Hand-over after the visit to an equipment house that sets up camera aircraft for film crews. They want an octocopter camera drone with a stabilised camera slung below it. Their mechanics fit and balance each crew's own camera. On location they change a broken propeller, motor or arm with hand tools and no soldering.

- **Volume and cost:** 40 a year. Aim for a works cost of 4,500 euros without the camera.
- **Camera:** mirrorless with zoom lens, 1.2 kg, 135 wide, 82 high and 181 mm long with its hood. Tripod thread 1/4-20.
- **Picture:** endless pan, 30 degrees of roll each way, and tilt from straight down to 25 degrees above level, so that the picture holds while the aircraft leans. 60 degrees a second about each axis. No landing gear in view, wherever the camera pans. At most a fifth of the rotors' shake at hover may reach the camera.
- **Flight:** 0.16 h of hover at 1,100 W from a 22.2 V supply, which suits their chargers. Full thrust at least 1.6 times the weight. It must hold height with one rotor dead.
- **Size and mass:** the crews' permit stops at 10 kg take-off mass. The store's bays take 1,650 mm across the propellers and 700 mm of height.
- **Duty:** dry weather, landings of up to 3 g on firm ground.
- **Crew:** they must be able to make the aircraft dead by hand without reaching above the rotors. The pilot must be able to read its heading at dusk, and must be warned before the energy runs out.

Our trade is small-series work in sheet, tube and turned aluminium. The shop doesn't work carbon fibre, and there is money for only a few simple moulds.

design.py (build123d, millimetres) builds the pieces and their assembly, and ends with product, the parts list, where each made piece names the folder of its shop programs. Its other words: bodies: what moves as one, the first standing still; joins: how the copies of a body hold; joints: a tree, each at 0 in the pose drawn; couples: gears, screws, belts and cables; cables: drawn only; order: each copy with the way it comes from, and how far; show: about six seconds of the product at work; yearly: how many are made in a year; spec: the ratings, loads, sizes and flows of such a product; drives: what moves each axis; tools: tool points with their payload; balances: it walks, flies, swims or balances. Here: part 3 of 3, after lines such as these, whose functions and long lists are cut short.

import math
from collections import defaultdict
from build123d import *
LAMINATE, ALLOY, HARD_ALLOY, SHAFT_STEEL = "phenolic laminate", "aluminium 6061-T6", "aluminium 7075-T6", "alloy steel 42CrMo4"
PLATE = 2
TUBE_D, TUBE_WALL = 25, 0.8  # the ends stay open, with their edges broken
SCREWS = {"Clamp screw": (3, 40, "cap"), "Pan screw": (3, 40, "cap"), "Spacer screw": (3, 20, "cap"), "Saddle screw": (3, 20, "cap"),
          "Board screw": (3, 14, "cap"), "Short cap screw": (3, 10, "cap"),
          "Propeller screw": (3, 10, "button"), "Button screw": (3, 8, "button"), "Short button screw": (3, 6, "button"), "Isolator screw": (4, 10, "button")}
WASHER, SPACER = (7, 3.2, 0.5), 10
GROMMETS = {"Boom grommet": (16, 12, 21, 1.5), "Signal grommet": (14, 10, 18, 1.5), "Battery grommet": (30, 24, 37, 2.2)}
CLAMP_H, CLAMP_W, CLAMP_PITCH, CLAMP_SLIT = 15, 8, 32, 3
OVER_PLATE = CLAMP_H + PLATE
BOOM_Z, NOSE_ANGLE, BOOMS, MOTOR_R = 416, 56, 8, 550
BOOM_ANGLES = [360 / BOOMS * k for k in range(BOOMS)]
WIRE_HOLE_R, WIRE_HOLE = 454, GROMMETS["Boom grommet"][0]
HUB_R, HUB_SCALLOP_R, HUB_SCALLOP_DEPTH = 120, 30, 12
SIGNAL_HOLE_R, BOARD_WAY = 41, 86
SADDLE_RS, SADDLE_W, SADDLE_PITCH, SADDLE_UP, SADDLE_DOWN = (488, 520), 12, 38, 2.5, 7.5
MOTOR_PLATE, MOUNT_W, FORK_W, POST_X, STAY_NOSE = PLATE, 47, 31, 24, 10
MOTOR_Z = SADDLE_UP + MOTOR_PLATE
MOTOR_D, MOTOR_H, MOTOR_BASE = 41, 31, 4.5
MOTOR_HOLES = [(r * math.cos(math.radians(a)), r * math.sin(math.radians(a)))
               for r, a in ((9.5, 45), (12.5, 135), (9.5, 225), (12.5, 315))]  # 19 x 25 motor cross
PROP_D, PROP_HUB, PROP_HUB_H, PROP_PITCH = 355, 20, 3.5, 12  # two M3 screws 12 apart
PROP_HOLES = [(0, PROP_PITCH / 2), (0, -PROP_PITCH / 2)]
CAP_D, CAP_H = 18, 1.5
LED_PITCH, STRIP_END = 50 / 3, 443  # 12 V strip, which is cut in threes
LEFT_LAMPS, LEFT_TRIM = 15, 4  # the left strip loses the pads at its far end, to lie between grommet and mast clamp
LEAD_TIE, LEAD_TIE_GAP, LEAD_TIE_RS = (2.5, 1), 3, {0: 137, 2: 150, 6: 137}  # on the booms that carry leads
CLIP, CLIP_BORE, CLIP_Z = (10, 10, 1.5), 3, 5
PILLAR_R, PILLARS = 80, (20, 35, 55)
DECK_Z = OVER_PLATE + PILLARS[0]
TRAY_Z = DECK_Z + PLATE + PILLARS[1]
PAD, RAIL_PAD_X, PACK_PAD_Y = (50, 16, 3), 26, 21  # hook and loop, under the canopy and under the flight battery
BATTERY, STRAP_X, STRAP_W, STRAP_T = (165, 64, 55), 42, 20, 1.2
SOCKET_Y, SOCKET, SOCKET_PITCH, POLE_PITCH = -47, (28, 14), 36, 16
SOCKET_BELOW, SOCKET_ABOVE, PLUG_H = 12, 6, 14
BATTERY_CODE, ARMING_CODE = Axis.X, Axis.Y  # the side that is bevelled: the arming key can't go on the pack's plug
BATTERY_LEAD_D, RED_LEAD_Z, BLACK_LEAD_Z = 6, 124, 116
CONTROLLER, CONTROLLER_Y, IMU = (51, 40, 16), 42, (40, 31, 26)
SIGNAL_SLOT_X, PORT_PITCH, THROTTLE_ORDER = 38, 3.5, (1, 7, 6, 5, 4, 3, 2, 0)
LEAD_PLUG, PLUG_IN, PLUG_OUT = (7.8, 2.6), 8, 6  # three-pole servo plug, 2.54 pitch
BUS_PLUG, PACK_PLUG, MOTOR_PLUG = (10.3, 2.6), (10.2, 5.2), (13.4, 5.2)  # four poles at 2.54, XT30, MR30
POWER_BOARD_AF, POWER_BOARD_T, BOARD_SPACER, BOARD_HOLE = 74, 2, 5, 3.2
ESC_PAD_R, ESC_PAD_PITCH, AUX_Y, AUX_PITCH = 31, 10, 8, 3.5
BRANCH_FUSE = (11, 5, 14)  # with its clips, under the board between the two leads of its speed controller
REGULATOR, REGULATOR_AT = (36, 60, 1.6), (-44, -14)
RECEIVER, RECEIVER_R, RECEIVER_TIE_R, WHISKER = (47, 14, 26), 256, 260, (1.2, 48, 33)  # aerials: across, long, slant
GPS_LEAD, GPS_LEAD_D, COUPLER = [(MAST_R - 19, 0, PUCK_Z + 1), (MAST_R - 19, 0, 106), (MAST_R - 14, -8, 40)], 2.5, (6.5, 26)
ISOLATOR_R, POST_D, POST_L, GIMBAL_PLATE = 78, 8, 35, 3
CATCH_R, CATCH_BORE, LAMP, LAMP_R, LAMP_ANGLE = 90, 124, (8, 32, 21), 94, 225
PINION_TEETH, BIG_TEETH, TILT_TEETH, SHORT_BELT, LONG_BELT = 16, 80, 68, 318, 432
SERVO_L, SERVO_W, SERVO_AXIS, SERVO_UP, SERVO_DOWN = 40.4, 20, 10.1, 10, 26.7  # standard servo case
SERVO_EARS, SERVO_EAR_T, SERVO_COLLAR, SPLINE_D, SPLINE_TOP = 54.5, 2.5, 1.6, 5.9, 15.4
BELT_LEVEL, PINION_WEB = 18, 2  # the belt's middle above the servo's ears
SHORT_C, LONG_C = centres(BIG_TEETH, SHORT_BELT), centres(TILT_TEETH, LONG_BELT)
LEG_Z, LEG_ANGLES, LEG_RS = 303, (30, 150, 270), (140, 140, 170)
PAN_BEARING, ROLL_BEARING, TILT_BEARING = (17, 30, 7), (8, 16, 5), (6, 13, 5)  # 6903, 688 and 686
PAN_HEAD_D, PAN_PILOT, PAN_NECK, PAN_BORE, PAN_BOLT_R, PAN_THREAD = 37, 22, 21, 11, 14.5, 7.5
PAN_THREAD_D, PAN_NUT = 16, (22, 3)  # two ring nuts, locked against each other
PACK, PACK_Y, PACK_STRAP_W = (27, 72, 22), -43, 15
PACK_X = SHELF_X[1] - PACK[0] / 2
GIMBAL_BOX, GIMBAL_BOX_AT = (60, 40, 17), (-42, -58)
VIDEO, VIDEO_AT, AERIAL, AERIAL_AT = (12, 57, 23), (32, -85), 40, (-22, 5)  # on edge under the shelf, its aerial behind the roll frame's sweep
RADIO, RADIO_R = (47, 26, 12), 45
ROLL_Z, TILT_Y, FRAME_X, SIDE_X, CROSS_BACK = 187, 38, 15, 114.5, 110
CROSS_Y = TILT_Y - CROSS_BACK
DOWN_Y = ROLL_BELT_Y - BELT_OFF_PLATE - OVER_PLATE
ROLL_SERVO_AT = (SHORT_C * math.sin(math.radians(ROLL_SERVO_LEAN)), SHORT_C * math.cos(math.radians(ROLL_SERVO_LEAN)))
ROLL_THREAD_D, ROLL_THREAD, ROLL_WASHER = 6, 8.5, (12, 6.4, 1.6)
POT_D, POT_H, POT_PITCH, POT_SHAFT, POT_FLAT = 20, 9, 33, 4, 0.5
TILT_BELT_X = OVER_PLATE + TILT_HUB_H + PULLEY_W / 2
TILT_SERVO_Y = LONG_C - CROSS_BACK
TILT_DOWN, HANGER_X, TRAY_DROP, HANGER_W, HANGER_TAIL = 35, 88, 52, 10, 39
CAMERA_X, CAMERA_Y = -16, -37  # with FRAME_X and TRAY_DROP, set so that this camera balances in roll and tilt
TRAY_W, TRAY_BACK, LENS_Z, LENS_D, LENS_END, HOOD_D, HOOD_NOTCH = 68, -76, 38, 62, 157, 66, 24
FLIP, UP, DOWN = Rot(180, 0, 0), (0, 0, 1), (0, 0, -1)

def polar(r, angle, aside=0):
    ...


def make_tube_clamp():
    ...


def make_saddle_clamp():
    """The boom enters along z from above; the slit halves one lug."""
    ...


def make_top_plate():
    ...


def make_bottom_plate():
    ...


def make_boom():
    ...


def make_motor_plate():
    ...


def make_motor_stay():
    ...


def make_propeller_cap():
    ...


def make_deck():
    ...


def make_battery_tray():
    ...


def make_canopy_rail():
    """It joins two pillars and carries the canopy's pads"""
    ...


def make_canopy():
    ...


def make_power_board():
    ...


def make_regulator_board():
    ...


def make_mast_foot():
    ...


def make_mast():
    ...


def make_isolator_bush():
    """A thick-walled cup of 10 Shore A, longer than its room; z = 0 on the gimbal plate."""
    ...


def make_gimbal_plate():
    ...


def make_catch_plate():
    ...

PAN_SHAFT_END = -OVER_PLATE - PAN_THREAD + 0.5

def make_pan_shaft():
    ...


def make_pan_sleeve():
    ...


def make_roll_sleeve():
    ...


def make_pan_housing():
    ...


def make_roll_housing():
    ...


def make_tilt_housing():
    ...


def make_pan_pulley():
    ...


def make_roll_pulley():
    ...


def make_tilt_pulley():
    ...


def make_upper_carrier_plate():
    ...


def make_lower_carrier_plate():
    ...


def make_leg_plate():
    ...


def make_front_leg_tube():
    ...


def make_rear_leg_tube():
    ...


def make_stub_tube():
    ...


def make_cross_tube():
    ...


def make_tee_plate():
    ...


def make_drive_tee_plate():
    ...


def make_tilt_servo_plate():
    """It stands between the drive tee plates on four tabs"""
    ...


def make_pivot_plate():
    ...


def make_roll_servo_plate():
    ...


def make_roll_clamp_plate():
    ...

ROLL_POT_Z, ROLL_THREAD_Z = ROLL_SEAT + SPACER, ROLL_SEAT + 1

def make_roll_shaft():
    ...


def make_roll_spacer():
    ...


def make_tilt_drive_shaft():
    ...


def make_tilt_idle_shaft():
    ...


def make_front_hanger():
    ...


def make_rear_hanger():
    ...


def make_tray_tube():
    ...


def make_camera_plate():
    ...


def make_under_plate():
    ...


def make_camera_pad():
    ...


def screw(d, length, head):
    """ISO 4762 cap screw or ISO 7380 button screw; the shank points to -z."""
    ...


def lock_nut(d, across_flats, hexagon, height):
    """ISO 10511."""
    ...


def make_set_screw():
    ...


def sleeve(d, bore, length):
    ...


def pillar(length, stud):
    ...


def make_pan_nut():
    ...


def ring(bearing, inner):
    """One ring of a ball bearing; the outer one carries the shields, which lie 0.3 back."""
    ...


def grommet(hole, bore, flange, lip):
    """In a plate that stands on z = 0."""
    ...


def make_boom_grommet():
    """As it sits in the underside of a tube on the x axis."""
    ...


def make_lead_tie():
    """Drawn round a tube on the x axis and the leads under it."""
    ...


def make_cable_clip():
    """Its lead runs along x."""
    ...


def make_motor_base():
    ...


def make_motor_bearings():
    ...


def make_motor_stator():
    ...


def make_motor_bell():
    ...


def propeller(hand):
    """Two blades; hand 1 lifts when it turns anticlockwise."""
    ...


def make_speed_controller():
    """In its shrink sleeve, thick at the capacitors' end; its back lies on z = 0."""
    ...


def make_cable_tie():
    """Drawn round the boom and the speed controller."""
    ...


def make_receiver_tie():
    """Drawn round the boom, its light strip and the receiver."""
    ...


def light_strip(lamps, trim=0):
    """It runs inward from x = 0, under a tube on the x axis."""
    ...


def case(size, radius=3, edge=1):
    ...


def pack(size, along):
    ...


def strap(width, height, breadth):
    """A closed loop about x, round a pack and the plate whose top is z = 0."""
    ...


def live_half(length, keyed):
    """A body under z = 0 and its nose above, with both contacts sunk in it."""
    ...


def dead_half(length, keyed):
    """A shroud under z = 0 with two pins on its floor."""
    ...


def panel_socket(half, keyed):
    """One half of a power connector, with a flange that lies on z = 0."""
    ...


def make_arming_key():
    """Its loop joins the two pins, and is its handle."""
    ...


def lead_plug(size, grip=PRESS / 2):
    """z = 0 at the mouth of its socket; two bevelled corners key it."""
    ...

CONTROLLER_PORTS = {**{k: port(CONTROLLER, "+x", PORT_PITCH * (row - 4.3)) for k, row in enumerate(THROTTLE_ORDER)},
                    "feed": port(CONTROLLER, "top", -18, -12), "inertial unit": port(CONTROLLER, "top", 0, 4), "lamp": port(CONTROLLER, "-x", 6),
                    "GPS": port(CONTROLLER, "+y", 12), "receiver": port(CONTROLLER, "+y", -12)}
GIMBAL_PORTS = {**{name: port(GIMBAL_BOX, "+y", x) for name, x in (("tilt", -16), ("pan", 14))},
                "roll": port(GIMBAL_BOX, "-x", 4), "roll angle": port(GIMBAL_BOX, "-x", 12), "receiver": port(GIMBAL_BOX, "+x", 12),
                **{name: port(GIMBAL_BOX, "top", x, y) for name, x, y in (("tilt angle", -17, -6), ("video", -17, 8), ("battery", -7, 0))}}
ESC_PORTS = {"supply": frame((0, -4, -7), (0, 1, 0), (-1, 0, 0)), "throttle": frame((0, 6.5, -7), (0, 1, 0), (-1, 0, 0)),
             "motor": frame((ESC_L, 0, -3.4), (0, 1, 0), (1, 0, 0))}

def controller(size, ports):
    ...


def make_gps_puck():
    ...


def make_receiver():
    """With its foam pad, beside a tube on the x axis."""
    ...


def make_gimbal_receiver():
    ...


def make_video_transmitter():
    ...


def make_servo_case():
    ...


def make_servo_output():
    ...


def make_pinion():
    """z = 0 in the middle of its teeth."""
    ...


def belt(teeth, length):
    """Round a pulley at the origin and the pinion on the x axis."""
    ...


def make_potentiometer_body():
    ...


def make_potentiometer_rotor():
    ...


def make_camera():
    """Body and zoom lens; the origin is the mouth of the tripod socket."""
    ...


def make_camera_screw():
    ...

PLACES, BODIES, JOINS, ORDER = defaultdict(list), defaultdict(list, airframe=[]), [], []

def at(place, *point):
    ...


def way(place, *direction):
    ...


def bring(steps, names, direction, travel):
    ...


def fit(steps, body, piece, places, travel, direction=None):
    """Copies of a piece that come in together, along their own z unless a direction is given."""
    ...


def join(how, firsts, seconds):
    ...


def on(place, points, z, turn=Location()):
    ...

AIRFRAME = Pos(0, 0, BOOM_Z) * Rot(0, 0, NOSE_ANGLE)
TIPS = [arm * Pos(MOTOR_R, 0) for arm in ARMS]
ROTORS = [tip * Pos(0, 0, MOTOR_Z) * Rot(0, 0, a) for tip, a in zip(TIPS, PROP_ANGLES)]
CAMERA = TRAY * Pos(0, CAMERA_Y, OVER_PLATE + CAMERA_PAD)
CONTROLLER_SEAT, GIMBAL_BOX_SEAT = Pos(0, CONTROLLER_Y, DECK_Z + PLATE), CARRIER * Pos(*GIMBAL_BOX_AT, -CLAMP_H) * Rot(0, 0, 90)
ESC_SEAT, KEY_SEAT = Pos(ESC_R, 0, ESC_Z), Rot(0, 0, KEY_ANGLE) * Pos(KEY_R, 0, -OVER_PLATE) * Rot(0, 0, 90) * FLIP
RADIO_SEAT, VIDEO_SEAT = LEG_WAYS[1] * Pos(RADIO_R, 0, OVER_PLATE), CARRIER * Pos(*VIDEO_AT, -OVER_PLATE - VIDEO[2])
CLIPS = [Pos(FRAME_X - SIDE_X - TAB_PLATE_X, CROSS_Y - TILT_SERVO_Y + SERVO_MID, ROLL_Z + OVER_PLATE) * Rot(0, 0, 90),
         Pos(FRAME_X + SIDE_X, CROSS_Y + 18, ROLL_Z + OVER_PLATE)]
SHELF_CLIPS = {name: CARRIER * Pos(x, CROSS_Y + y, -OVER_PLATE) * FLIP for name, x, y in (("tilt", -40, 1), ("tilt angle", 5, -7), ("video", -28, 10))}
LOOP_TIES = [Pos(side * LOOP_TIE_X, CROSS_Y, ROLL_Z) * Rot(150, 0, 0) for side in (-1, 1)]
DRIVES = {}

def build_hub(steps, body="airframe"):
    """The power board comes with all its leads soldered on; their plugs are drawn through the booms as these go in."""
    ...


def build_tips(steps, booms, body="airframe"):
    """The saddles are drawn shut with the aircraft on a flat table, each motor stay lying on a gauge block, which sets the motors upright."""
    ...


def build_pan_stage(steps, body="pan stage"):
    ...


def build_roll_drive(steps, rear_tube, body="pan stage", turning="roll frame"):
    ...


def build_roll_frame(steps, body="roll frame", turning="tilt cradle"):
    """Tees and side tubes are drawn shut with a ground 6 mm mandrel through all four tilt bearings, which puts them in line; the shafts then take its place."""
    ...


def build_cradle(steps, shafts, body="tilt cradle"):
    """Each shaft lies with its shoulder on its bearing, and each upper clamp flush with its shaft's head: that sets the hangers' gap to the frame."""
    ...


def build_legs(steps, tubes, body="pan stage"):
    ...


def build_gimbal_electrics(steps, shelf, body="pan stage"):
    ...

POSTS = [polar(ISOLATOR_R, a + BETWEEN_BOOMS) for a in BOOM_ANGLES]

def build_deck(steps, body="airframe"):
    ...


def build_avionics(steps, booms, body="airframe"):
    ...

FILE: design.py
def build_rotors(steps):
    for k, rotor in enumerate(ROTORS):
        body, seat = f"rotor {k + 1}", rotor * Pos(0, 0, MOTOR_H)
        fit(steps, body, "Left-hand propeller" if k % 2 else "Right-hand propeller", [seat], 20)
        fit(steps, body, "Propeller cap", [seat * Pos(0, 0, PROP_HUB_H)], 10)
        fit(steps, body, "Propeller screw", on(seat, PROP_HOLES, PROP_HUB_H + CAP_H), 12)


def build():
    (booms, arming_socket), gimbal = build_hub(ORDER), []
    build_tips(ORDER, booms)
    tubes, shelf = build_pan_stage(gimbal)
    build_roll_drive(gimbal, tubes[2:])
    build_cradle(gimbal, build_roll_frame(gimbal))
    build_legs(gimbal, tubes)
    build_gimbal_electrics(gimbal, shelf)
    ORDER.append({"group": "gimbal", "steps": gimbal})
    bring(ORDER, ["@gimbal"], DOWN, 40)
    fit(ORDER, "airframe", "Isolator screw", on(AIRFRAME, POSTS, -CLAMP_H), 45)
    build_deck(ORDER)
    build_avionics(ORDER, booms)
    build_rotors(ORDER)
    key = fit(ORDER, "airframe", "Arming key", [AIRFRAME * KEY_SEAT * Pos(0, 0, SOCKET_ABOVE) * Rot(0, 180, 0)], 15, DOWN)
    join("press", key, arming_socket)  # last in and first out; sprung contacts, pulled by hand


build()


# ================================================================ cables
def run(body, place, d, points):
    """Stations along straight stretches whose corners are rounded to a little over three diameters."""
    spots = [Vector(at(place, *p)) for p in points]
    ways = [(b - a).normalized() for a, b in zip(spots, spots[1:])]
    stations = [(spots[0], ways[0])]
    for corner, before, after in zip(spots[1:], ways, ways[1:]):
        back = 3.15 * d * math.tan(math.radians(before.get_angle(after)) / 2)
        stations += [(corner - before * back, before), (corner + after * back, after)]
    return [[body, tuple(p), tuple(w)] for p, w in stations + [(spots[-1], ways[-1])]]


def lead(d, finish, *stretches):
    """A cable from stretches (body, place, points); between two stretches it hangs free."""
    CABLES.append({"d": d, "finish": finish, "through": [station for body, place, points in stretches for station in run(body, place, d, points)]})


# Supply rails, and what hangs on them:
#   22.2 V, 50 A hovering, 144 A peak: flight battery > 8 AWG > battery plug > arming key in the plus lead > power board.
#     The key is the stop: it is pulled by hand from under the hub, below the rotors, and cuts all of this rail. No main fuse or cut-out lies in it.
#     Power board > eight 30 A fuses > 16 AWG pairs inside the booms, sleeved at their mouths and past the boom screws > XT30U plugs > eight 40 A speed controllers > MR30 plugs > motors, 18 A peak each.
#   5 V, 1.1 A of 2: power board > 3 A fuse > regulator board, 1.5 A fuse > flight controller, which feeds receiver and status lamp by three cores,
#     inertial unit and GPS puck by four (5 V, ground, CAN high and low), and sends one throttle lead, sleeved past the boom screw, to each speed controller.
#     The feed's third core brings the pack's voltage, divided by 11: at 21.6 V the status lamp flashes, at 21 V the controller lands.
#   12 V, 0.35 A of 1: regulator board, 0.5 A fuse of its own > three light strips.
#   11.1 V, 4 A peak: gimbal battery with its own fuse > XT30 plug > gimbal controller > video transmitter. No cable crosses the endless pan axis.
#   6 V, 6 A peak: gimbal controller > pan, roll and tilt servos (2 A each), roll and tilt potentiometers, gimbal receiver.
#     Pan has no home: the operator steers its rate on the monitor, and the controller's gyro holds it between.
# Leads of two to four cores are drawn as one cable
CABLES, RED, DARK = [], "red silicone", "black silicone"
REGULATOR_PLUGS = {"feed": (0, 24), "avionics": (11, 14), "left": (-11, -17), "nose": (0, -24), "right": (11, -17)}
DECK_LEVEL = DECK_Z + PLATE + 8


def from_regulator(plug, height=60):
    x, y = (a + b for a, b in zip(REGULATOR_AT, REGULATOR_PLUGS[plug]))
    return [(x, y, DECK_Z + PLATE + BOARD_SPACER + REGULATOR[2]), (x, y, height)]


def from_plug(socket, straight):
    """The first stretch of a lead: out of the back of its plug."""
    return [at(socket, 0, 0, PLUG_OUT), at(socket, 0, 0, PLUG_OUT + straight)]


def on_boom(k, *points):
    return [(*polar(r, BOOM_ANGLES[k], aside), z) for r, aside, z in points]


def wire_airframe():
    fixed = lambda d, finish, points: lead(d, finish, ("airframe", AIRFRAME, points))
    plug_top, board_top, end = TRAY_Z + PLATE + SOCKET_ABOVE + PLUG_H, CLAMP_H - BOARD_SPACER, BATTERY[0] / 2
    for finish, x, z in ((RED, -POLE_PITCH / 2, RED_LEAD_Z), (DARK, POLE_PITCH / 2, BLACK_LEAD_Z)):
        fixed(BATTERY_LEAD_D, finish, [(end, -8, z), (end + 20, -8, z), (end + 20, SOCKET_Y, z), (x, SOCKET_Y, z), (x, SOCKET_Y, plug_top)])
    plus, minus, socket_z = -POLE_PITCH / 2, POLE_PITCH / 2, TRAY_Z + PLATE - SOCKET_BELOW
    key_in, key_out = (at(KEY_SEAT, x, 0, -SOCKET_BELOW) for x in (plus, minus))
    fixed(BATTERY_LEAD_D, RED, [(plus, SOCKET_Y, socket_z), (plus, SOCKET_Y, 44), (*key_in[:2], 44), key_in])
    fixed(BATTERY_LEAD_D, RED, [key_out, (*key_out[:2], 30), (plus, 0, 30), (plus, 0, board_top)])
    fixed(BATTERY_LEAD_D, DARK, [(minus, SOCKET_Y, socket_z), (minus, SOCKET_Y, 53), (minus, 0, 21), (minus, 0, board_top)])
    plug = lambda name, straight: from_plug(CONTROLLER_SEAT * CONTROLLER_PORTS[name], straight)
    esc = lambda name, aside=0: at(ESC_SEAT * ESC_PORTS[name], aside, 0, PLUG_OUT)
    for k, via in enumerate(([], [], [], [(0, 36)], [(-10, 32)], [(-14, 30), (-24, 0)], [], [])):
        throttle = plug(k, SIGNAL_SLOT_X - CONTROLLER[0] / 2 - PLUG_OUT)
        for finish, s in ((RED, 1), (DARK, -1)):
            pad, hole, back = s * ESC_PAD_PITCH / 2, s * 1.6 - 1.8, esc("supply", s * 2.5)
            fixed(3, finish, on_boom(k, (ESC_PAD_R, pad, board_top - POWER_BOARD_T), (ESC_PAD_R, pad, -1.5), (WIRE_HOLE_R - 2, hole, -1.5),
                                     (WIRE_HOLE_R - 2, hole, back[2]), back))
        back, level = esc("throttle"), {1: 22, 5: 26}.get(k, 24)
        fixed(1.5, DARK, [*throttle, (*throttle[1][:2], level), *[(*p, level) for p in via],
                          *on_boom(k, (SIGNAL_HOLE_R, 0, level), (SIGNAL_HOLE_R, 0, 3), (55, 4, 3), (WIRE_HOLE_R, 4, 3), (WIRE_HOLE_R, 4, back[2]), back)])
        for n in (-1, 0, 1):
            r, back = MOTOR_R + 2.6 * n, esc("motor", -3.5 * n)
            z = back[2] - 2
            fixed(2.2, DARK, on_boom(k, back, (r, back[1], z), (r, MOUNT_W / 2 + 5, z), (r, MOUNT_W / 2 + 5, MOTOR_Z + 3), (r, MOTOR_D / 2 - 1.1, MOTOR_Z + 3)))
    fixed(3, DARK, [(0, AUX_Y, board_top), (0, AUX_Y, 28), (-44, 34, 28), (-44, 34, 66), *from_regulator("feed", 66)[::-1]])
    fixed(2, DARK, [*from_regulator("avionics", 68), *plug("feed", 7)[::-1]])
    fixed(1.5, DARK, [(0, IMU[1] / 2, 62), (0, 24, 62), (0, 34, 68), *plug("inertial unit", 7)[::-1]])
    below, rim = -(TUBE_D + LEAD_TIE_GAP) / 2, HUB_R + 5
    fixed(3, DARK, [*from_regulator("nose"), (-25, -76, 60), (70, -76, 60), (rim, -24, 60), (rim, -24, below), (rim, 0, below),
                    (STRIP_END - 18 * LED_PITCH, 0, below)])
    fixed(3, DARK, [*from_regulator("right", 66), (-33, -90, 66),
                    *on_boom(6, (rim, -24, 66), (rim, -24, below), (rim, 0, below), (STRIP_END - 18 * LED_PITCH, 0, below))])
    left_pads = STRIP_END + LEFT_TRIM - LEFT_LAMPS * LED_PITCH + 3
    fixed(3, DARK, [*from_regulator("left"), (-80, 0, 60), *on_boom(2, (90, 70, 60), (124, 34, 60), (124, 34, -22), (138, 0, below), (164, 0, below),
                                                                    (178, 0, -26), (left_pads, 0, -26), (left_pads, 0, -TUBE_D / 2 - 0.5))])
    fixed(GPS_LEAD_D, DARK, [*on_boom(2, *GPS_LEAD, (176, -22, 18), (176, -20, -14), (160, -9.8, -9.8), (140, -9.8, -9.8), (rim, -22, -14),
                                      (rim, -22, DECK_LEVEL)), *plug("GPS", 20)[::-1]])
    fixed(2, DARK, [*on_boom(2, (RECEIVER_R - RECEIVER[0] / 2, 21, 0), (218, 25, 0), (200, 26, -28), (166, 11.1, -7.8), (140, 11.1, -7.8), (rim, 22, -12),
                             (rim, 22, DECK_LEVEL)), *plug("receiver", 20)[::-1]])
    fixed(2, DARK, [*plug("lamp", 58), *on_boom(5, (124, -30, DECK_LEVEL), (124, -30, -42), (LAMP_R, -30, -42), (LAMP_R, -LAMP[1] / 2, -42))])

def wire_gimbal():
    """Each lead that crosses a joint is held on both sides of it, and hangs between in a loop for the whole range."""
    pan, roll = lambda *points: ("pan stage", Location(), points), lambda *points: ("roll frame", Location(), points)
    plug = lambda name, straight, aside=0: from_plug(GIMBAL_BOX_SEAT * GIMBAL_PORTS[name] * Pos(aside, 0), straight)
    clip = lambda name, along, aside=0, below=0: at(SHELF_CLIPS[name], along, aside, CLIP_Z + below)
    tie = lambda k, along: at(LOOP_TIES[k], along, 0, -(TUBE_D + LEAD_TIE_GAP) / 2)
    for finish, aside in ((RED, -2.5), (DARK, 2.5)):
        start, corner = plug("battery", 12, aside)
        lead(2, finish, pan(start, corner, (PACK_X, *corner[1:]), (PACK_X, corner[1], LEG_Z - CLAMP_H + PACK[2])))
    lead(2, DARK, pan(*plug("receiver", 7), *[at(RADIO_SEAT, 0, RADIO[1] / 2 + out, RADIO[2] / 2) for out in (36, 0)]))
    (start, corner), top = plug("video", 15), at(VIDEO_SEAT, 0, -14, VIDEO[2])
    lead(2, DARK, pan(start, corner, (*top[:2], corner[2]), top))
    lead(2.5, DARK, pan(*plug("pan", 12), (-88, 20, 298), (-74, 45, 336), (-46, SHORT_C + 5, 350), (-28, SHORT_C + 5, 312), (-SERVO_W / 2, SHORT_C + 5, 312)))
    servo_side, servo_y = -ROLL_SERVO_AT[0] - SERVO_W / 2, DOWN_Y - 8
    lead(2.5, DARK, pan(*plug("roll", 28), (-58, servo_y, 280), (-58, servo_y, 260), (servo_side, servo_y, 260)))
    pot_y = DOWN_Y - OVER_PLATE - SPACER - 6
    lead(2, DARK, pan(*plug("roll angle", 50), (-40, pot_y + 3, 232), (0, pot_y - 2, 218), (0, pot_y, ROLL_Z + POT_D / 2)))
    left, lead_y = FRAME_X - SIDE_X, CROSS_Y - TILT_SERVO_Y - 27
    servo_end, (start, corner) = left - TILT_BELT_X + BELT_LEVEL + SERVO_DOWN, plug("tilt", 9)
    lead(2.5, DARK, pan(start, corner, (corner[0], *clip("tilt", 0, 0, 1)[1:]), clip("tilt", -12), clip("tilt", 36), clip("tilt", 36, 0, 29), clip("tilt", 14, 0, 29)),
         roll((left + 9, CROSS_Y, 222), (left + 9, CROSS_Y, 209.5), at(CLIPS[0], 16, 0, CLIP_Z), at(CLIPS[0], -38, 0, CLIP_Z), (left - 23, lead_y - 22, 122),
              (left + 3, lead_y - 22, 122), (left + 3, lead_y - 22, 150), (servo_end + 10, lead_y, 166), (servo_end + 10, lead_y, ROLL_Z), (servo_end, lead_y, ROLL_Z)))
    pot_x, (start, corner), drop = FRAME_X + SIDE_X + OVER_PLATE + 6, plug("tilt angle", 10), clip("tilt angle", 14.5, 18)
    lead(2, DARK, pan(start, corner, (*drop[:2], corner[2]), drop, clip("tilt angle", 14.5), clip("tilt angle", -11)),
         roll((-6, CROSS_Y - 5, 210), (22, CROSS_Y + 5, 210), tie(1, -7), tie(1, 40), at(CLIPS[1], -30, 0, CLIP_Z), at(CLIPS[1], 26, 0, CLIP_Z),
              (pot_x + 3, TILT_Y - 60, ROLL_Z), (pot_x, TILT_Y - POT_D / 2, ROLL_Z)))
    front = at(VIDEO_SEAT, 0, VIDEO[1] / 2, VIDEO[2] - CLIP_Z)
    lead(3, DARK, ("tilt cradle", CAMERA, [(-52, 0, 30), (-62, 0, 30), (-62, -12, 18)]),
         roll((-62, CROSS_Y + 38, 165), (-62, CROSS_Y + 38, 147), (-62, CROSS_Y + 16, 147), (-62, CROSS_Y + 16, tie(0, 0)[2]), tie(0, -10), tie(0, 6.5),
              (-24, CROSS_Y + 7, 209), (-14, CROSS_Y + 7, 209)),
         pan(clip("video", 14), clip("video", -16), clip("video", -16, -20), (front[0], *clip("video", 0, -20)[1:]), front))


wire_airframe()
wire_gimbal()


def each(piece, shape):
    return [place * shape for place in PLACES[piece]]


if __name__ == "__main__":
    assembly = Compound(children=[
        *each("Boom", make_boom()),  # Boom
        *each("Bottom plate", make_bottom_plate()),  # Bottom plate
        *each("Tube clamp", make_tube_clamp()),  # Tube clamp
        *each("Top plate", make_top_plate()),  # Top plate
        *each("Board spacer", sleeve(6, BOARD_HOLE, BOARD_SPACER)),  # Board spacer
        *each("Power board", make_power_board()),  # Power board
        *each("Branch fuse", case(BRANCH_FUSE, 1, 0.5)),  # Branch fuse
        *each("Board screw", screw(*SCREWS["Board screw"])),  # Board screw
        *each("Lock nut", lock_nut(3, 5.5, 2.4, 4)),  # Lock nut
        *each("Washer", sleeve(*WASHER)),  # Washer
        *each("Battery grommet", grommet(*GROMMETS["Battery grommet"])),  # Battery grommet
        *each("Signal grommet", grommet(*GROMMETS["Signal grommet"])),  # Signal grommet
        *each("Boom grommet", make_boom_grommet()),  # Boom grommet
        *each("Deck pillar", pillar(PILLARS[0], 0)),  # Deck pillar
        *each("Button screw", screw(*SCREWS["Button screw"])),  # Button screw
        *each("Clamp screw", screw(*SCREWS["Clamp screw"])),  # Clamp screw
        *each("Saddle clamp", make_saddle_clamp()),  # Saddle clamp
        *each("Motor plate", make_motor_plate()),  # Motor plate
        *each("Motor base", make_motor_base()),  # Motor base
        *each("Motor bearings", make_motor_bearings()),  # Motor bearings
        *each("Motor stator", make_motor_stator()),  # Motor stator
        *each("Motor bell", make_motor_bell()),  # Motor bell
        *each("Short button screw", screw(*SCREWS["Short button screw"])),  # Short button screw
        *each("Tip post", sleeve(6, 3, SADDLE_UP + SADDLE_DOWN)),  # Tip post
        *each("Motor stay", make_motor_stay()),  # Motor stay
        *each("Saddle screw", screw(*SCREWS["Saddle screw"])),  # Saddle screw
        *each("Speed controller", make_speed_controller()),  # Speed controller
        *each("Cable tie", make_cable_tie()),  # Cable tie
        *each("Front leg tube", make_front_leg_tube()),  # Front leg tube
        *each("Rear leg tube", make_rear_leg_tube()),  # Rear leg tube
        *each("Pan housing", make_pan_housing()),  # Pan housing
        *each("Lower carrier plate", make_lower_carrier_plate()),  # Lower carrier plate
        *each("Upper carrier plate", make_upper_carrier_plate()),  # Upper carrier plate
        *each("Pan bearing outer ring", ring(PAN_BEARING, False)),  # Pan bearing outer ring
        *each("Pan bearing inner ring", ring(PAN_BEARING, True)),  # Pan bearing inner ring
        *each("Servo case", make_servo_case()),  # Servo case
        *each("Servo output", make_servo_output()),  # Servo output
        *each("Plain spacer", sleeve(6, BOARD_HOLE, SPACER)),  # Plain spacer
        *each("Spacer screw", screw(*SCREWS["Spacer screw"])),  # Spacer screw
        *each("Pinion", make_pinion()),  # Pinion
        *each("Pan shaft", make_pan_shaft()),  # Pan shaft
        *each("Pan pulley", make_pan_pulley()),  # Pan pulley
        *each("Pan sleeve", make_pan_sleeve()),  # Pan sleeve
        *each("Pan nut", make_pan_nut()),  # Pan nut
        *each("Short belt", belt(BIG_TEETH, SHORT_BELT)),  # Short belt
        *each("Stub tube", make_stub_tube()),  # Stub tube
        *each("Tee plate", make_tee_plate()),  # Tee plate
        *each("Roll housing", make_roll_housing()),  # Roll housing
        *each("Pivot plate", make_pivot_plate()),  # Pivot plate
        *each("Roll servo plate", make_roll_servo_plate()),  # Roll servo plate
        *each("Roll bearing outer ring", ring(ROLL_BEARING, False)),  # Roll bearing outer ring
        *each("Roll bearing inner ring", ring(ROLL_BEARING, True)),  # Roll bearing inner ring
        *each("Short cap screw", screw(*SCREWS["Short cap screw"])),  # Short cap screw
        *each("Roll pulley", make_roll_pulley()),  # Roll pulley
        *each("Roll shaft", make_roll_shaft()),  # Roll shaft
        *each("Roll spacer", make_roll_spacer()),  # Roll spacer
        *each("Roll sleeve", make_roll_sleeve()),  # Roll sleeve
        *each("Roll washer", sleeve(*ROLL_WASHER)),  # Roll washer
        *each("Roll nut", lock_nut(ROLL_THREAD_D, 10, 5.2, 7)),  # Roll nut
        *each("Potentiometer rotor", make_potentiometer_rotor()),  # Potentiometer rotor
        *each("Potentiometer body", make_potentiometer_body()),  # Potentiometer body
        *each("Cross tube", make_cross_tube()),  # Cross tube
        *each("Roll clamp plate", make_roll_clamp_plate()),  # Roll clamp plate
        *each("Tilt servo plate", make_tilt_servo_plate()),  # Tilt servo plate
        *each("Drive tee plate", make_drive_tee_plate()),  # Drive tee plate
        *each("Tilt housing", make_tilt_housing()),  # Tilt housing
        *each("Tilt bearing outer ring", ring(TILT_BEARING, False)),  # Tilt bearing outer ring
        *each("Tilt bearing inner ring", ring(TILT_BEARING, True)),  # Tilt bearing inner ring
        *each("Tilt drive shaft", make_tilt_drive_shaft()),  # Tilt drive shaft
        *each("Tilt pulley", make_tilt_pulley()),  # Tilt pulley
        *each("Set screw", make_set_screw()),  # Set screw
        *each("Long belt", belt(TILT_TEETH, LONG_BELT)),  # Long belt
        *each("Tilt idle shaft", make_tilt_idle_shaft()),  # Tilt idle shaft
        *each("Tray tube", make_tray_tube()),  # Tray tube
        *each("Rear hanger", make_rear_hanger()),  # Rear hanger
        *each("Front hanger", make_front_hanger()),  # Front hanger
        *each("Under plate", make_under_plate()),  # Under plate
        *each("Camera plate", make_camera_plate()),  # Camera plate
        *each("Camera pad", make_camera_pad()),  # Camera pad
        *each("Camera", make_camera()),  # Camera
        *each("Camera screw", make_camera_screw()),  # Camera screw
        *each("Leg plate", make_leg_plate()),  # Leg plate
        *each("Leg spacer", sleeve(6, 3, 2 * CLAMP_H)),  # Leg spacer
        *each("Gimbal controller", controller(GIMBAL_BOX, GIMBAL_PORTS)),  # Gimbal controller
        *each("Lead plug", lead_plug(LEAD_PLUG)),  # Lead plug
        *each("Pack plug", lead_plug(PACK_PLUG)),  # Pack plug
        *each("Bus plug", lead_plug(BUS_PLUG)),  # Bus plug
        *each("Supply plug", lead_plug(PACK_PLUG)),  # Supply plug
        *each("Motor plug", lead_plug(MOTOR_PLUG)),  # Motor plug
        *each("Cable clip", make_cable_clip()),  # Cable clip
        *each("Lead tie", make_lead_tie()),  # Lead tie
        *each("Video transmitter", make_video_transmitter()),  # Video transmitter
        *each("Gimbal battery", pack(PACK, Axis.Y)),  # Gimbal battery
        *each("Gimbal battery strap", strap(PACK[0], PACK[2], PACK_STRAP_W)),  # Gimbal battery strap
        *each("Gimbal receiver", make_gimbal_receiver()),  # Gimbal receiver
        *each("Catch plate", make_catch_plate()),  # Catch plate
        *each("Isolator post", sleeve(POST_D, 4, POST_L)),  # Isolator post
        *each("Isolator screw", screw(*SCREWS["Isolator screw"])),  # Isolator screw
        *each("Isolator bush", make_isolator_bush()),  # Isolator bush
        *each("Gimbal plate", make_gimbal_plate()),  # Gimbal plate
        *each("Status lamp", case(LAMP, 2)),  # Status lamp
        *each("Pan screw", screw(*SCREWS["Pan screw"])),  # Pan screw
        *each("Deck", make_deck()),  # Deck
        *each("Tray pillar", pillar(PILLARS[1], 8)),  # Tray pillar
        *each("Inertial unit", case(IMU)),  # Inertial unit
        *each("Flight controller", controller(CONTROLLER, CONTROLLER_PORTS)),  # Flight controller
        *each("Regulator board", make_regulator_board()),  # Regulator board
        *each("Battery tray", make_battery_tray()),  # Battery tray
        *each("Battery socket", panel_socket(dead_half, BATTERY_CODE)),  # Battery socket
        *each("Canopy pillar", pillar(PILLARS[2], 8)),  # Canopy pillar
        *each("Mast foot", make_mast_foot()),  # Mast foot
        *each("Mast", make_mast()),  # Mast
        *each("GPS puck", make_gps_puck()),  # GPS puck
        *each("GPS coupler", sleeve(COUPLER[0], GPS_LEAD_D, COUPLER[1])),  # GPS coupler
        *each("Receiver", make_receiver()),  # Receiver
        *each("Receiver tie", make_receiver_tie()),  # Receiver tie
        *each("Nose light", light_strip(18)),  # Nose light
        *each("Left light", light_strip(LEFT_LAMPS, LEFT_TRIM)),  # Left light
        *each("Right light", light_strip(18)),  # Right light
        *each("Flight battery", pack(BATTERY, Axis.X)),  # Flight battery
        *each("Battery strap", strap(BATTERY[1], PAD[2] + BATTERY[2], STRAP_W)),  # Battery strap
        *each("Battery plug", live_half(PLUG_H, BATTERY_CODE)),  # Battery plug
        *each("Arming socket", panel_socket(live_half, ARMING_CODE)),  # Arming socket
        *each("Arming key", make_arming_key()),  # Arming key
        *each("Canopy rail", make_canopy_rail()),  # Canopy rail
        *each("Hook-and-loop pad", case(PAD, 1, 0)),  # Hook-and-loop pad
        *each("Canopy", make_canopy()),  # Canopy
        *each("Right-hand propeller", propeller(1)),  # Right-hand propeller
        *each("Propeller cap", make_propeller_cap()),  # Propeller cap
        *each("Propeller screw", screw(*SCREWS["Propeller screw"])),  # Propeller screw
        *each("Left-hand propeller", propeller(-1)),  # Left-hand propeller
    ])


def made(folder, material, finish, **more):
    return {"folder": folder, "material": material, "finish": finish, **more}


def bought(name, material, finish, grams, *threads, **more):
    return {"bought": name, "material": material, "finish": finish, "grams": grams, **({"threads": list(threads)} if threads else {}), **more}


def thread(d, pitch, start, end, male=False):
    return {"male": male, "d": d, "pitch": pitch, "from": start, "to": end}


def m3(points, z0, z1):
    return [thread(3, 0.5, (x, y, z0), (x, y, z1)) for x, y in points]


def stacked(length):
    return bought(f"male-female hexagon standoff M3 x {length} + 8, 5.5 across flats, aluminium", "aluminium", "black anodised", length / 15,
                  *m3([(0, 0)], length, length - 8), thread(3, 0.5, (0, 0, 0), (0, 0, -8), True))


def strip(colour, lamps):
    return bought(f"self-adhesive LED strip, {colour}, 12 V, 60 lamps a metre, {lamps} lamps, {lamps * 0.08:.1f} W", "flexible circuit",
                  {"blue": "#2a2aff plastic", "white": "white plastic"}[colour], lamps / 3, flexible=True)


CARBON, NYLON, BLACK = "#1c1c1e plastic", "black plastic", "black anodised"
MOTOR = "brushless outrunner motor 3515, 400 KV, 22.2 V 18 A, 12 teeth, 14 magnets, shaft 4"
SERVO = ("gimbal servo, standard case, metal gears, ball bearings, continuous turn, input for an outside potentiometer, 6 V 2 A, 1 N m, "
         "torque limit set to 0.6 N m, 0.13 s per 60 deg")
POT = "hollow-shaft potentiometer 10k, 340 deg, flange mount, D bore 4"
LAMINATE_PLATES = ["Top plate", "Motor stay", "Deck", "Battery tray", "Catch plate", "Lower carrier plate", "Tee plate", "Drive tee plate", "Pivot plate",
                   "Roll clamp plate", "Under plate", "Canopy rail"]
ALLOY_PLATES = ["Bottom plate", "Motor plate", "Gimbal plate", "Upper carrier plate", "Leg plate", "Tilt servo plate", "Roll servo plate", "Front hanger",
                "Rear hanger", "Camera plate"]
TUBES = ["Boom", "Front leg tube", "Rear leg tube", "Stub tube", "Cross tube", "Tray tube"]
PIECES = {
    **{name: made(name.lower().replace(" ", "_"), material, finish)
       for names, material, finish in ((LAMINATE_PLATES, LAMINATE, CARBON), (ALLOY_PLATES + ["Mast"], HARD_ALLOY, BLACK), (TUBES, ALLOY, BLACK))
       for name in names},
    "Tube clamp": made("tube_clamp", "PA6-GF30", NYLON),
    "Saddle clamp": made("saddle_clamp", HARD_ALLOY, BLACK),
    "Canopy": made("canopy", "ASA", "#26262a plastic"),
    "Mast foot": made("mast_foot", "PA12", NYLON),
    "Isolator bush": made("isolator_bush", "silicone", "black rubber"),
    "Camera pad": made("camera_pad", "rubber", "black rubber"),
    "Power board": made("power_board", "FR4", "black"),
    "Regulator board": made("regulator_board", "FR4", "green"),
    "Propeller cap": made("propeller_cap", ALLOY, BLACK),
    "Pan shaft": made("pan_shaft", ALLOY, BLACK, threads=[thread(PAN_THREAD_D, 1, (0, 0, PAN_SHAFT_END), (0, 0, PAN_SHAFT_END + PAN_THREAD), True)]),
    "Pan housing": made("pan_housing", ALLOY, BLACK),
    "Roll housing": made("roll_housing", ALLOY, BLACK),
    "Tilt housing": made("tilt_housing", ALLOY, BLACK),
    "Pan pulley": made("pan_pulley", ALLOY, BLACK),
    "Roll pulley": made("roll_pulley", ALLOY, BLACK),
    "Tilt pulley": made("tilt_pulley", ALLOY, BLACK),
    "Roll shaft": made("roll_shaft", SHAFT_STEEL, "zinc steel",
                       threads=[thread(ROLL_THREAD_D, 1, (0, 0, ROLL_THREAD_Z), (0, 0, ROLL_THREAD_Z + ROLL_THREAD), True)]),
    "Roll spacer": made("roll_spacer", ALLOY, "aluminium"),
    "Roll sleeve": made("roll_sleeve", ALLOY, "aluminium"),
    "Pan sleeve": made("pan_sleeve", ALLOY, "aluminium"),
    "Tilt drive shaft": made("tilt_drive_shaft", HARD_ALLOY, "aluminium"),
    "Tilt idle shaft": made("tilt_idle_shaft", HARD_ALLOY, "aluminium"),
    **{name: {"bought": f"{'ISO4762' if head == 'cap' else 'ISO7380'} M{d}x{length}", "finish": "blackened steel"}
       for name, (d, length, head) in SCREWS.items()},
    "Lock nut": {"bought": "ISO10511 M3", "finish": "blackened steel"},
    "Set screw": {"bought": "ISO4026 M3x5", "finish": "blackened steel"},
    "Camera screw": bought("slotted camera screw 1/4-20 UNC x 11", "stainless steel", "stainless steel", 8, thread(6.35, 1.27, (0, 0, 0), (0, 0, -11), True)),
    "Washer": {"bought": "ISO7089 M3", "finish": "blackened steel"},
    "Pan nut": bought("slotted ring or lock nut M16x1, 4 slots, 22 x 3", "brass", "nickel", 4.5, thread(PAN_THREAD_D, 1, (0, 0, 0), (0, 0, PAN_NUT[1]))),
    "Roll washer": {"bought": "ISO7089 M6"},
    "Roll nut": {"bought": "ISO7040 M6"},
    **{name: bought(f"rubber grommet for a {hole} mm hole, {hole} x {bore}, flange {flange}, {panel} mm panel", "rubber", "black rubber", grams, flexible=True)
       for (name, (hole, bore, flange, _)), panel, grams in zip(GROMMETS.items(), (1, PLATE, PLATE), (1, 0.8, 4))},
    "Tip post": bought("aluminium round spacer M3 x 10, threaded, outside 6", "aluminium", BLACK, 0.6, *m3([(0, 0)], 0, SADDLE_UP + SADDLE_DOWN)),
    "Leg spacer": bought("aluminium round spacer M3 x 30, threaded, outside 6", "aluminium", BLACK, 1.8, *m3([(0, 0)], 0, 2 * CLAMP_H)),
    "Plain spacer": bought("aluminium round spacer M3 x 10, plain, outside 6", "aluminium", BLACK, 0.55),
    "Board spacer": bought("round spacer M3 x 5, bore 3.2, outside 6, nylon", "pa6", "natural white nylon", 0.12),
    "Isolator post": bought("aluminium round spacer M4 x 35, threaded, outside 8", "aluminium", BLACK, 3.7, thread(4, 0.7, (0, 0, 0), (0, 0, POST_L))),
    "Deck pillar": bought("hexagon standoff M3 x 20, female-female, 5.5 across flats, aluminium", "aluminium", BLACK, 1.1, *m3([(0, 0)], 0, PILLARS[0])),
    "Tray pillar": stacked(PILLARS[1]),
    "Canopy pillar": stacked(PILLARS[2]),
    **{f"{axis} bearing {side} ring": {"bought": f"BEARING {size}"} for axis, size in (("Pan", 6903), ("Roll", 688), ("Tilt", 686))
       for side in ("inner", "outer")},
    "Motor base": bought(MOTOR, "aluminium 7075", BLACK, 17, *m3(MOTOR_HOLES, 0, MOTOR_BASE)),
    "Motor bearings": bought(MOTOR, "bearing steel", "steel", 4),
    "Motor stator": bought(MOTOR, "copper on silicon steel", "copper", 78),
    "Motor bell": bought(MOTOR, "aluminium, steel and neodymium", BLACK, 51, *m3(PROP_HOLES, MOTOR_H, MOTOR_H - 5.8)),
    "Right-hand propeller": bought("carbon propeller 14 x 4.7 inch, anticlockwise, hub 4 with two M3 holes 12 apart", "carbon fibre", CARBON, 19),
    "Left-hand propeller": bought("carbon propeller 14 x 4.7 inch, clockwise, hub 4 with two M3 holes 12 apart", "carbon fibre", CARBON, 19),
    "Speed controller": bought("brushless speed controller 40 A, 22.2 V, opto input, XT30U, MR30 and servo sockets, in shrink sleeve", "circuit board", NYLON, 35),
    "Cable tie": bought("cable tie 3.6 x 200, nylon, 180 N", "pa66", NYLON, 1, flexible=True),
    "Receiver tie": bought("cable tie 3.6 x 200, nylon, 180 N", "pa66", NYLON, 1, flexible=True),
    "Lead tie": bought("cable tie 2.5 x 160, nylon, 80 N", "pa66", NYLON, 0.4, flexible=True),
    "Cable clip": bought("self-adhesive cable clip for a 3 mm lead, nylon", "pa66", NYLON, 0.4),
    "Flight battery": bought("lithium polymer flight pack 6S, 22.2 V 10 Ah 25C, with balance lead", "lithium polymer", "dark grey plastic", 1450),
    "Battery strap": bought("hook-and-loop battery strap 20 x 300", "fabric", "black fabric", 5, flexible=True),
    "Hook-and-loop pad": bought("self-adhesive hook-and-loop pad, a pair, 50 x 16", "fabric", "black fabric", 0.8),
    "Battery socket": bought("battery socket, 2 poles, shrouded pins, keyed, 150 A, flange mount", "pa66", "yellow plastic", 16),
    "Battery plug": bought("battery plug, 2 poles, sunk contacts, keyed, 150 A", "pa66", "yellow plastic", 14),
    "Arming socket": bought("anti-spark socket, 2 poles, sunk contacts, keyed, 150 A, flange mount", "pa66", NYLON, 18),
    "Arming key": bought("anti-spark loop key, 2 poles, shrouded pins bridged by 8 AWG, keyed, 150 A", "pa66 and copper", NYLON, 20),
    "Branch fuse": bought("mini blade fuse 30 A, 32 V, in two board clips", "pa66", "green plastic", 2),
    "Flight controller": bought("flight controller for eight motors, CAN bus, pack voltage input with low-battery landing, 5 V 3 W", "aluminium",
                                "grey anodised", 45),
    "Inertial unit": bought("inertial unit with barometer, CAN bus, 5 V 1 W", "aluminium", "grey anodised", 45),
    "GPS puck": bought("GPS and compass puck, CAN bus, 5 V 0.4 W", "abs", "dark grey plastic", 30),
    "GPS coupler": bought("in-line lead connector, 4 poles, keyed, in its sleeve", "pa66", NYLON, 1.5),
    "Lead plug": bought("servo plug, 3 poles, 2.54 pitch, keyed, 3 A", "pa66", NYLON, 0.4),
    "Bus plug": bought("CAN bus plug, 4 poles, 2.54 pitch, keyed, 3 A", "pa66", NYLON, 0.5),
    "Supply plug": bought("XT30U plug, 2 poles, keyed, 20 A, 40 A peak", "pa66", NYLON, 1),
    "Motor plug": bought("MR30 plug, 3 poles, keyed, 15 A, 30 A peak", "pa66", NYLON, 1.5),
    "Pack plug": bought("XT30 plug, 2 poles, keyed, 15 A", "pa66", NYLON, 1),
    "Receiver": bought("2.4 GHz receiver with two whisker aerials and foam pad, 5 V 0.3 W", "abs", "grey plastic", 16),
    "Status lamp": bought("amber status lamp, 5 V 0.6 W", "pc", "#c98a1a plastic", 10),
    "Nose light": strip("white", 18),
    "Right light": strip("blue", 18),
    "Left light": strip("blue", LEFT_LAMPS),
    "Servo case": bought(SERVO, "pa6, glass-filled", NYLON, 54),
    "Servo output": bought(SERVO, "steel", "steel", 2, *m3([(0, 0)], SPLINE_TOP, SPLINE_TOP - 6)),
    "Pinion": bought("timing pulley HTD 3M, 16 teeth, 9 mm belt, for a 25-tooth servo spline", "aluminium 6061", "aluminium", 4.6),
    "Short belt": bought("timing belt round-tooth 3 mm, 9 wide, endless, 318 long, 106 teeth, HTD 3M", "rubber", "black rubber", 6.9, flexible=True),
    "Long belt": bought("timing belt round-tooth 3 mm, 9 wide, endless, 432 long, 144 teeth, HTD 3M", "rubber", "black rubber", 9.3, flexible=True),
    "Potentiometer body": bought(POT, "pbt", NYLON, 5),
    "Potentiometer rotor": bought(POT, "pom", "grey plastic", 1),
    "Gimbal battery": bought("lithium polymer pack 3S, 11.1 V 1.1 Ah, protection board, thermistor and 7 A fuse inside", "lithium polymer",
                             "dark grey plastic", 90),
    "Gimbal battery strap": bought("hook-and-loop battery strap 15 x 150", "fabric", "black fabric", 2, flexible=True),
    "Gimbal controller": bought("three-axis gimbal controller with gyro and 6 V 8 A servo regulator, 11.1 V", "abs", NYLON, 42),
    "Gimbal receiver": bought("2.4 GHz receiver with rod aerial, 6 V 0.3 W", "abs", NYLON, 16),
    "Video transmitter": bought("5.8 GHz video transmitter with rod aerial, 11.1 V 2 W", "aluminium", BLACK, 30),
    "Camera": bought("mirrorless camera with zoom lens and its own cell", "magnesium and glass", NYLON, 1200, thread(6.35, 1.27, (0, 0, 0), (0, 0, 7))),
}
FULL_THRUST = 20  # newtons from each rotor, together 1.85 times the weight
LANDING = 3 * 9.81  # newtons for each kilogram
SPIN = lambda turns: {f"rotor {k + 1}": 360 * turns * (-1) ** k for k in range(BOOMS)}

product = {
    "name": "Octocopter camera drone",
    "yearly": 40,
    "balances": True,
    "pieces": PIECES,
    "bodies": dict(BODIES),
    "joins": JOINS,
    "joints": [
        *[{"name": f"rotor {k + 1}", "type": "hinge", "on": "airframe", "moves": f"rotor {k + 1}", "at": at(rotor, 0, 0, 0), "axis": UP}
          for k, rotor in enumerate(ROTORS)],
        {"name": "pan", "type": "hinge", "on": "airframe", "moves": "pan stage", "at": (0, 0, LEG_Z), "axis": UP},
        {"name": "roll", "type": "hinge", "on": "pan stage", "moves": "roll frame", "at": (0, DOWN_Y, ROLL_Z), "axis": (0, 1, 0), "range": [-35, 35]},
        {"name": "tilt", "type": "hinge", "on": "roll frame", "moves": "tilt cradle", "at": (FRAME_X, TILT_Y, ROLL_Z), "axis": (1, 0, 0),
         "range": [TILT_DOWN - 90, TILT_DOWN + 30]},
        *[{"name": f"{axis} pinion", "type": "hinge", "on": d["body"], "moves": f"{axis} pinion", "at": at(d["place"], 0, 0, BELT_LEVEL),
           "axis": way(d["place"])} for axis, d in DRIVES.items()],
    ],
    # The pan pulley stands still with the airframe, and its pinion walks round it, turning against the pan stage
    "couples": [{"follows": f"{axis} pinion", "drive": axis, "between": [d["pinion"], d["wheel"]], "belt": d["belt"]} for axis, d in DRIVES.items()],
    "drives": [
        *[{"joint": f"rotor {k + 1}", "by": [f"Motor stator-{k + 1}", f"Motor bell-{k + 1}"], "rated": 0.25, "peak": 0.43, "speed": 42000}
          for k in range(BOOMS)],
        {"joint": "pan", "by": DRIVES["pan"]["by"], "rated": 1.5, "peak": 3, "speed": 75},
        {"joint": "roll", "by": DRIVES["roll"]["by"], "rated": 1.5, "peak": 3, "speed": 75},
        {"joint": "tilt", "by": DRIVES["tilt"]["by"], "rated": 1.25, "peak": 2.5, "speed": 90},
    ],
    "tools": [{"on": "Camera plate-1", "at": at(CAMERA, 0, -CAMERA_Y, LENS_Z), "payload_kg": 1.2}],
    "cables": CABLES,
    "order": ORDER,
    "show": [
        {"light": True, "move": {**SPIN(2), "tilt": TILT_DOWN}, "seconds": 1.2, "steady": True},
        {"move": {**SPIN(5), "pan": 120, "roll": 20}, "seconds": 1.6, "steady": True},
        {"move": {**SPIN(8), "pan": 240, "roll": -20, "tilt": TILT_DOWN - 85}, "seconds": 1.6, "steady": True},
        {"move": {**SPIN(11), "pan": 360, "roll": 0, "tilt": 0}, "seconds": 1.6, "steady": True},
    ],
    "spec": {
        "grams": 7800,
        "volts": 22.2, "watts": 1100, "run_hours": 0.16,  # hovering
        "loads": [*[{"on": f"Motor plate-{k + 1}", "newtons": FULL_THRUST, "way": UP, "at": at(tip, 0, 0, MOTOR_Z)} for k, tip in enumerate(TIPS)],
                  *[{"on": copy, "newtons": round(LANDING * kg), "way": DOWN}
                    for copy, kg in (("Camera plate-1", 1.2), ("Battery tray-1", 1.45), ("Pan shaft-1", 5.5))]],
        "mates": [["Camera screw-1", "1/4-20"]],
    },
}
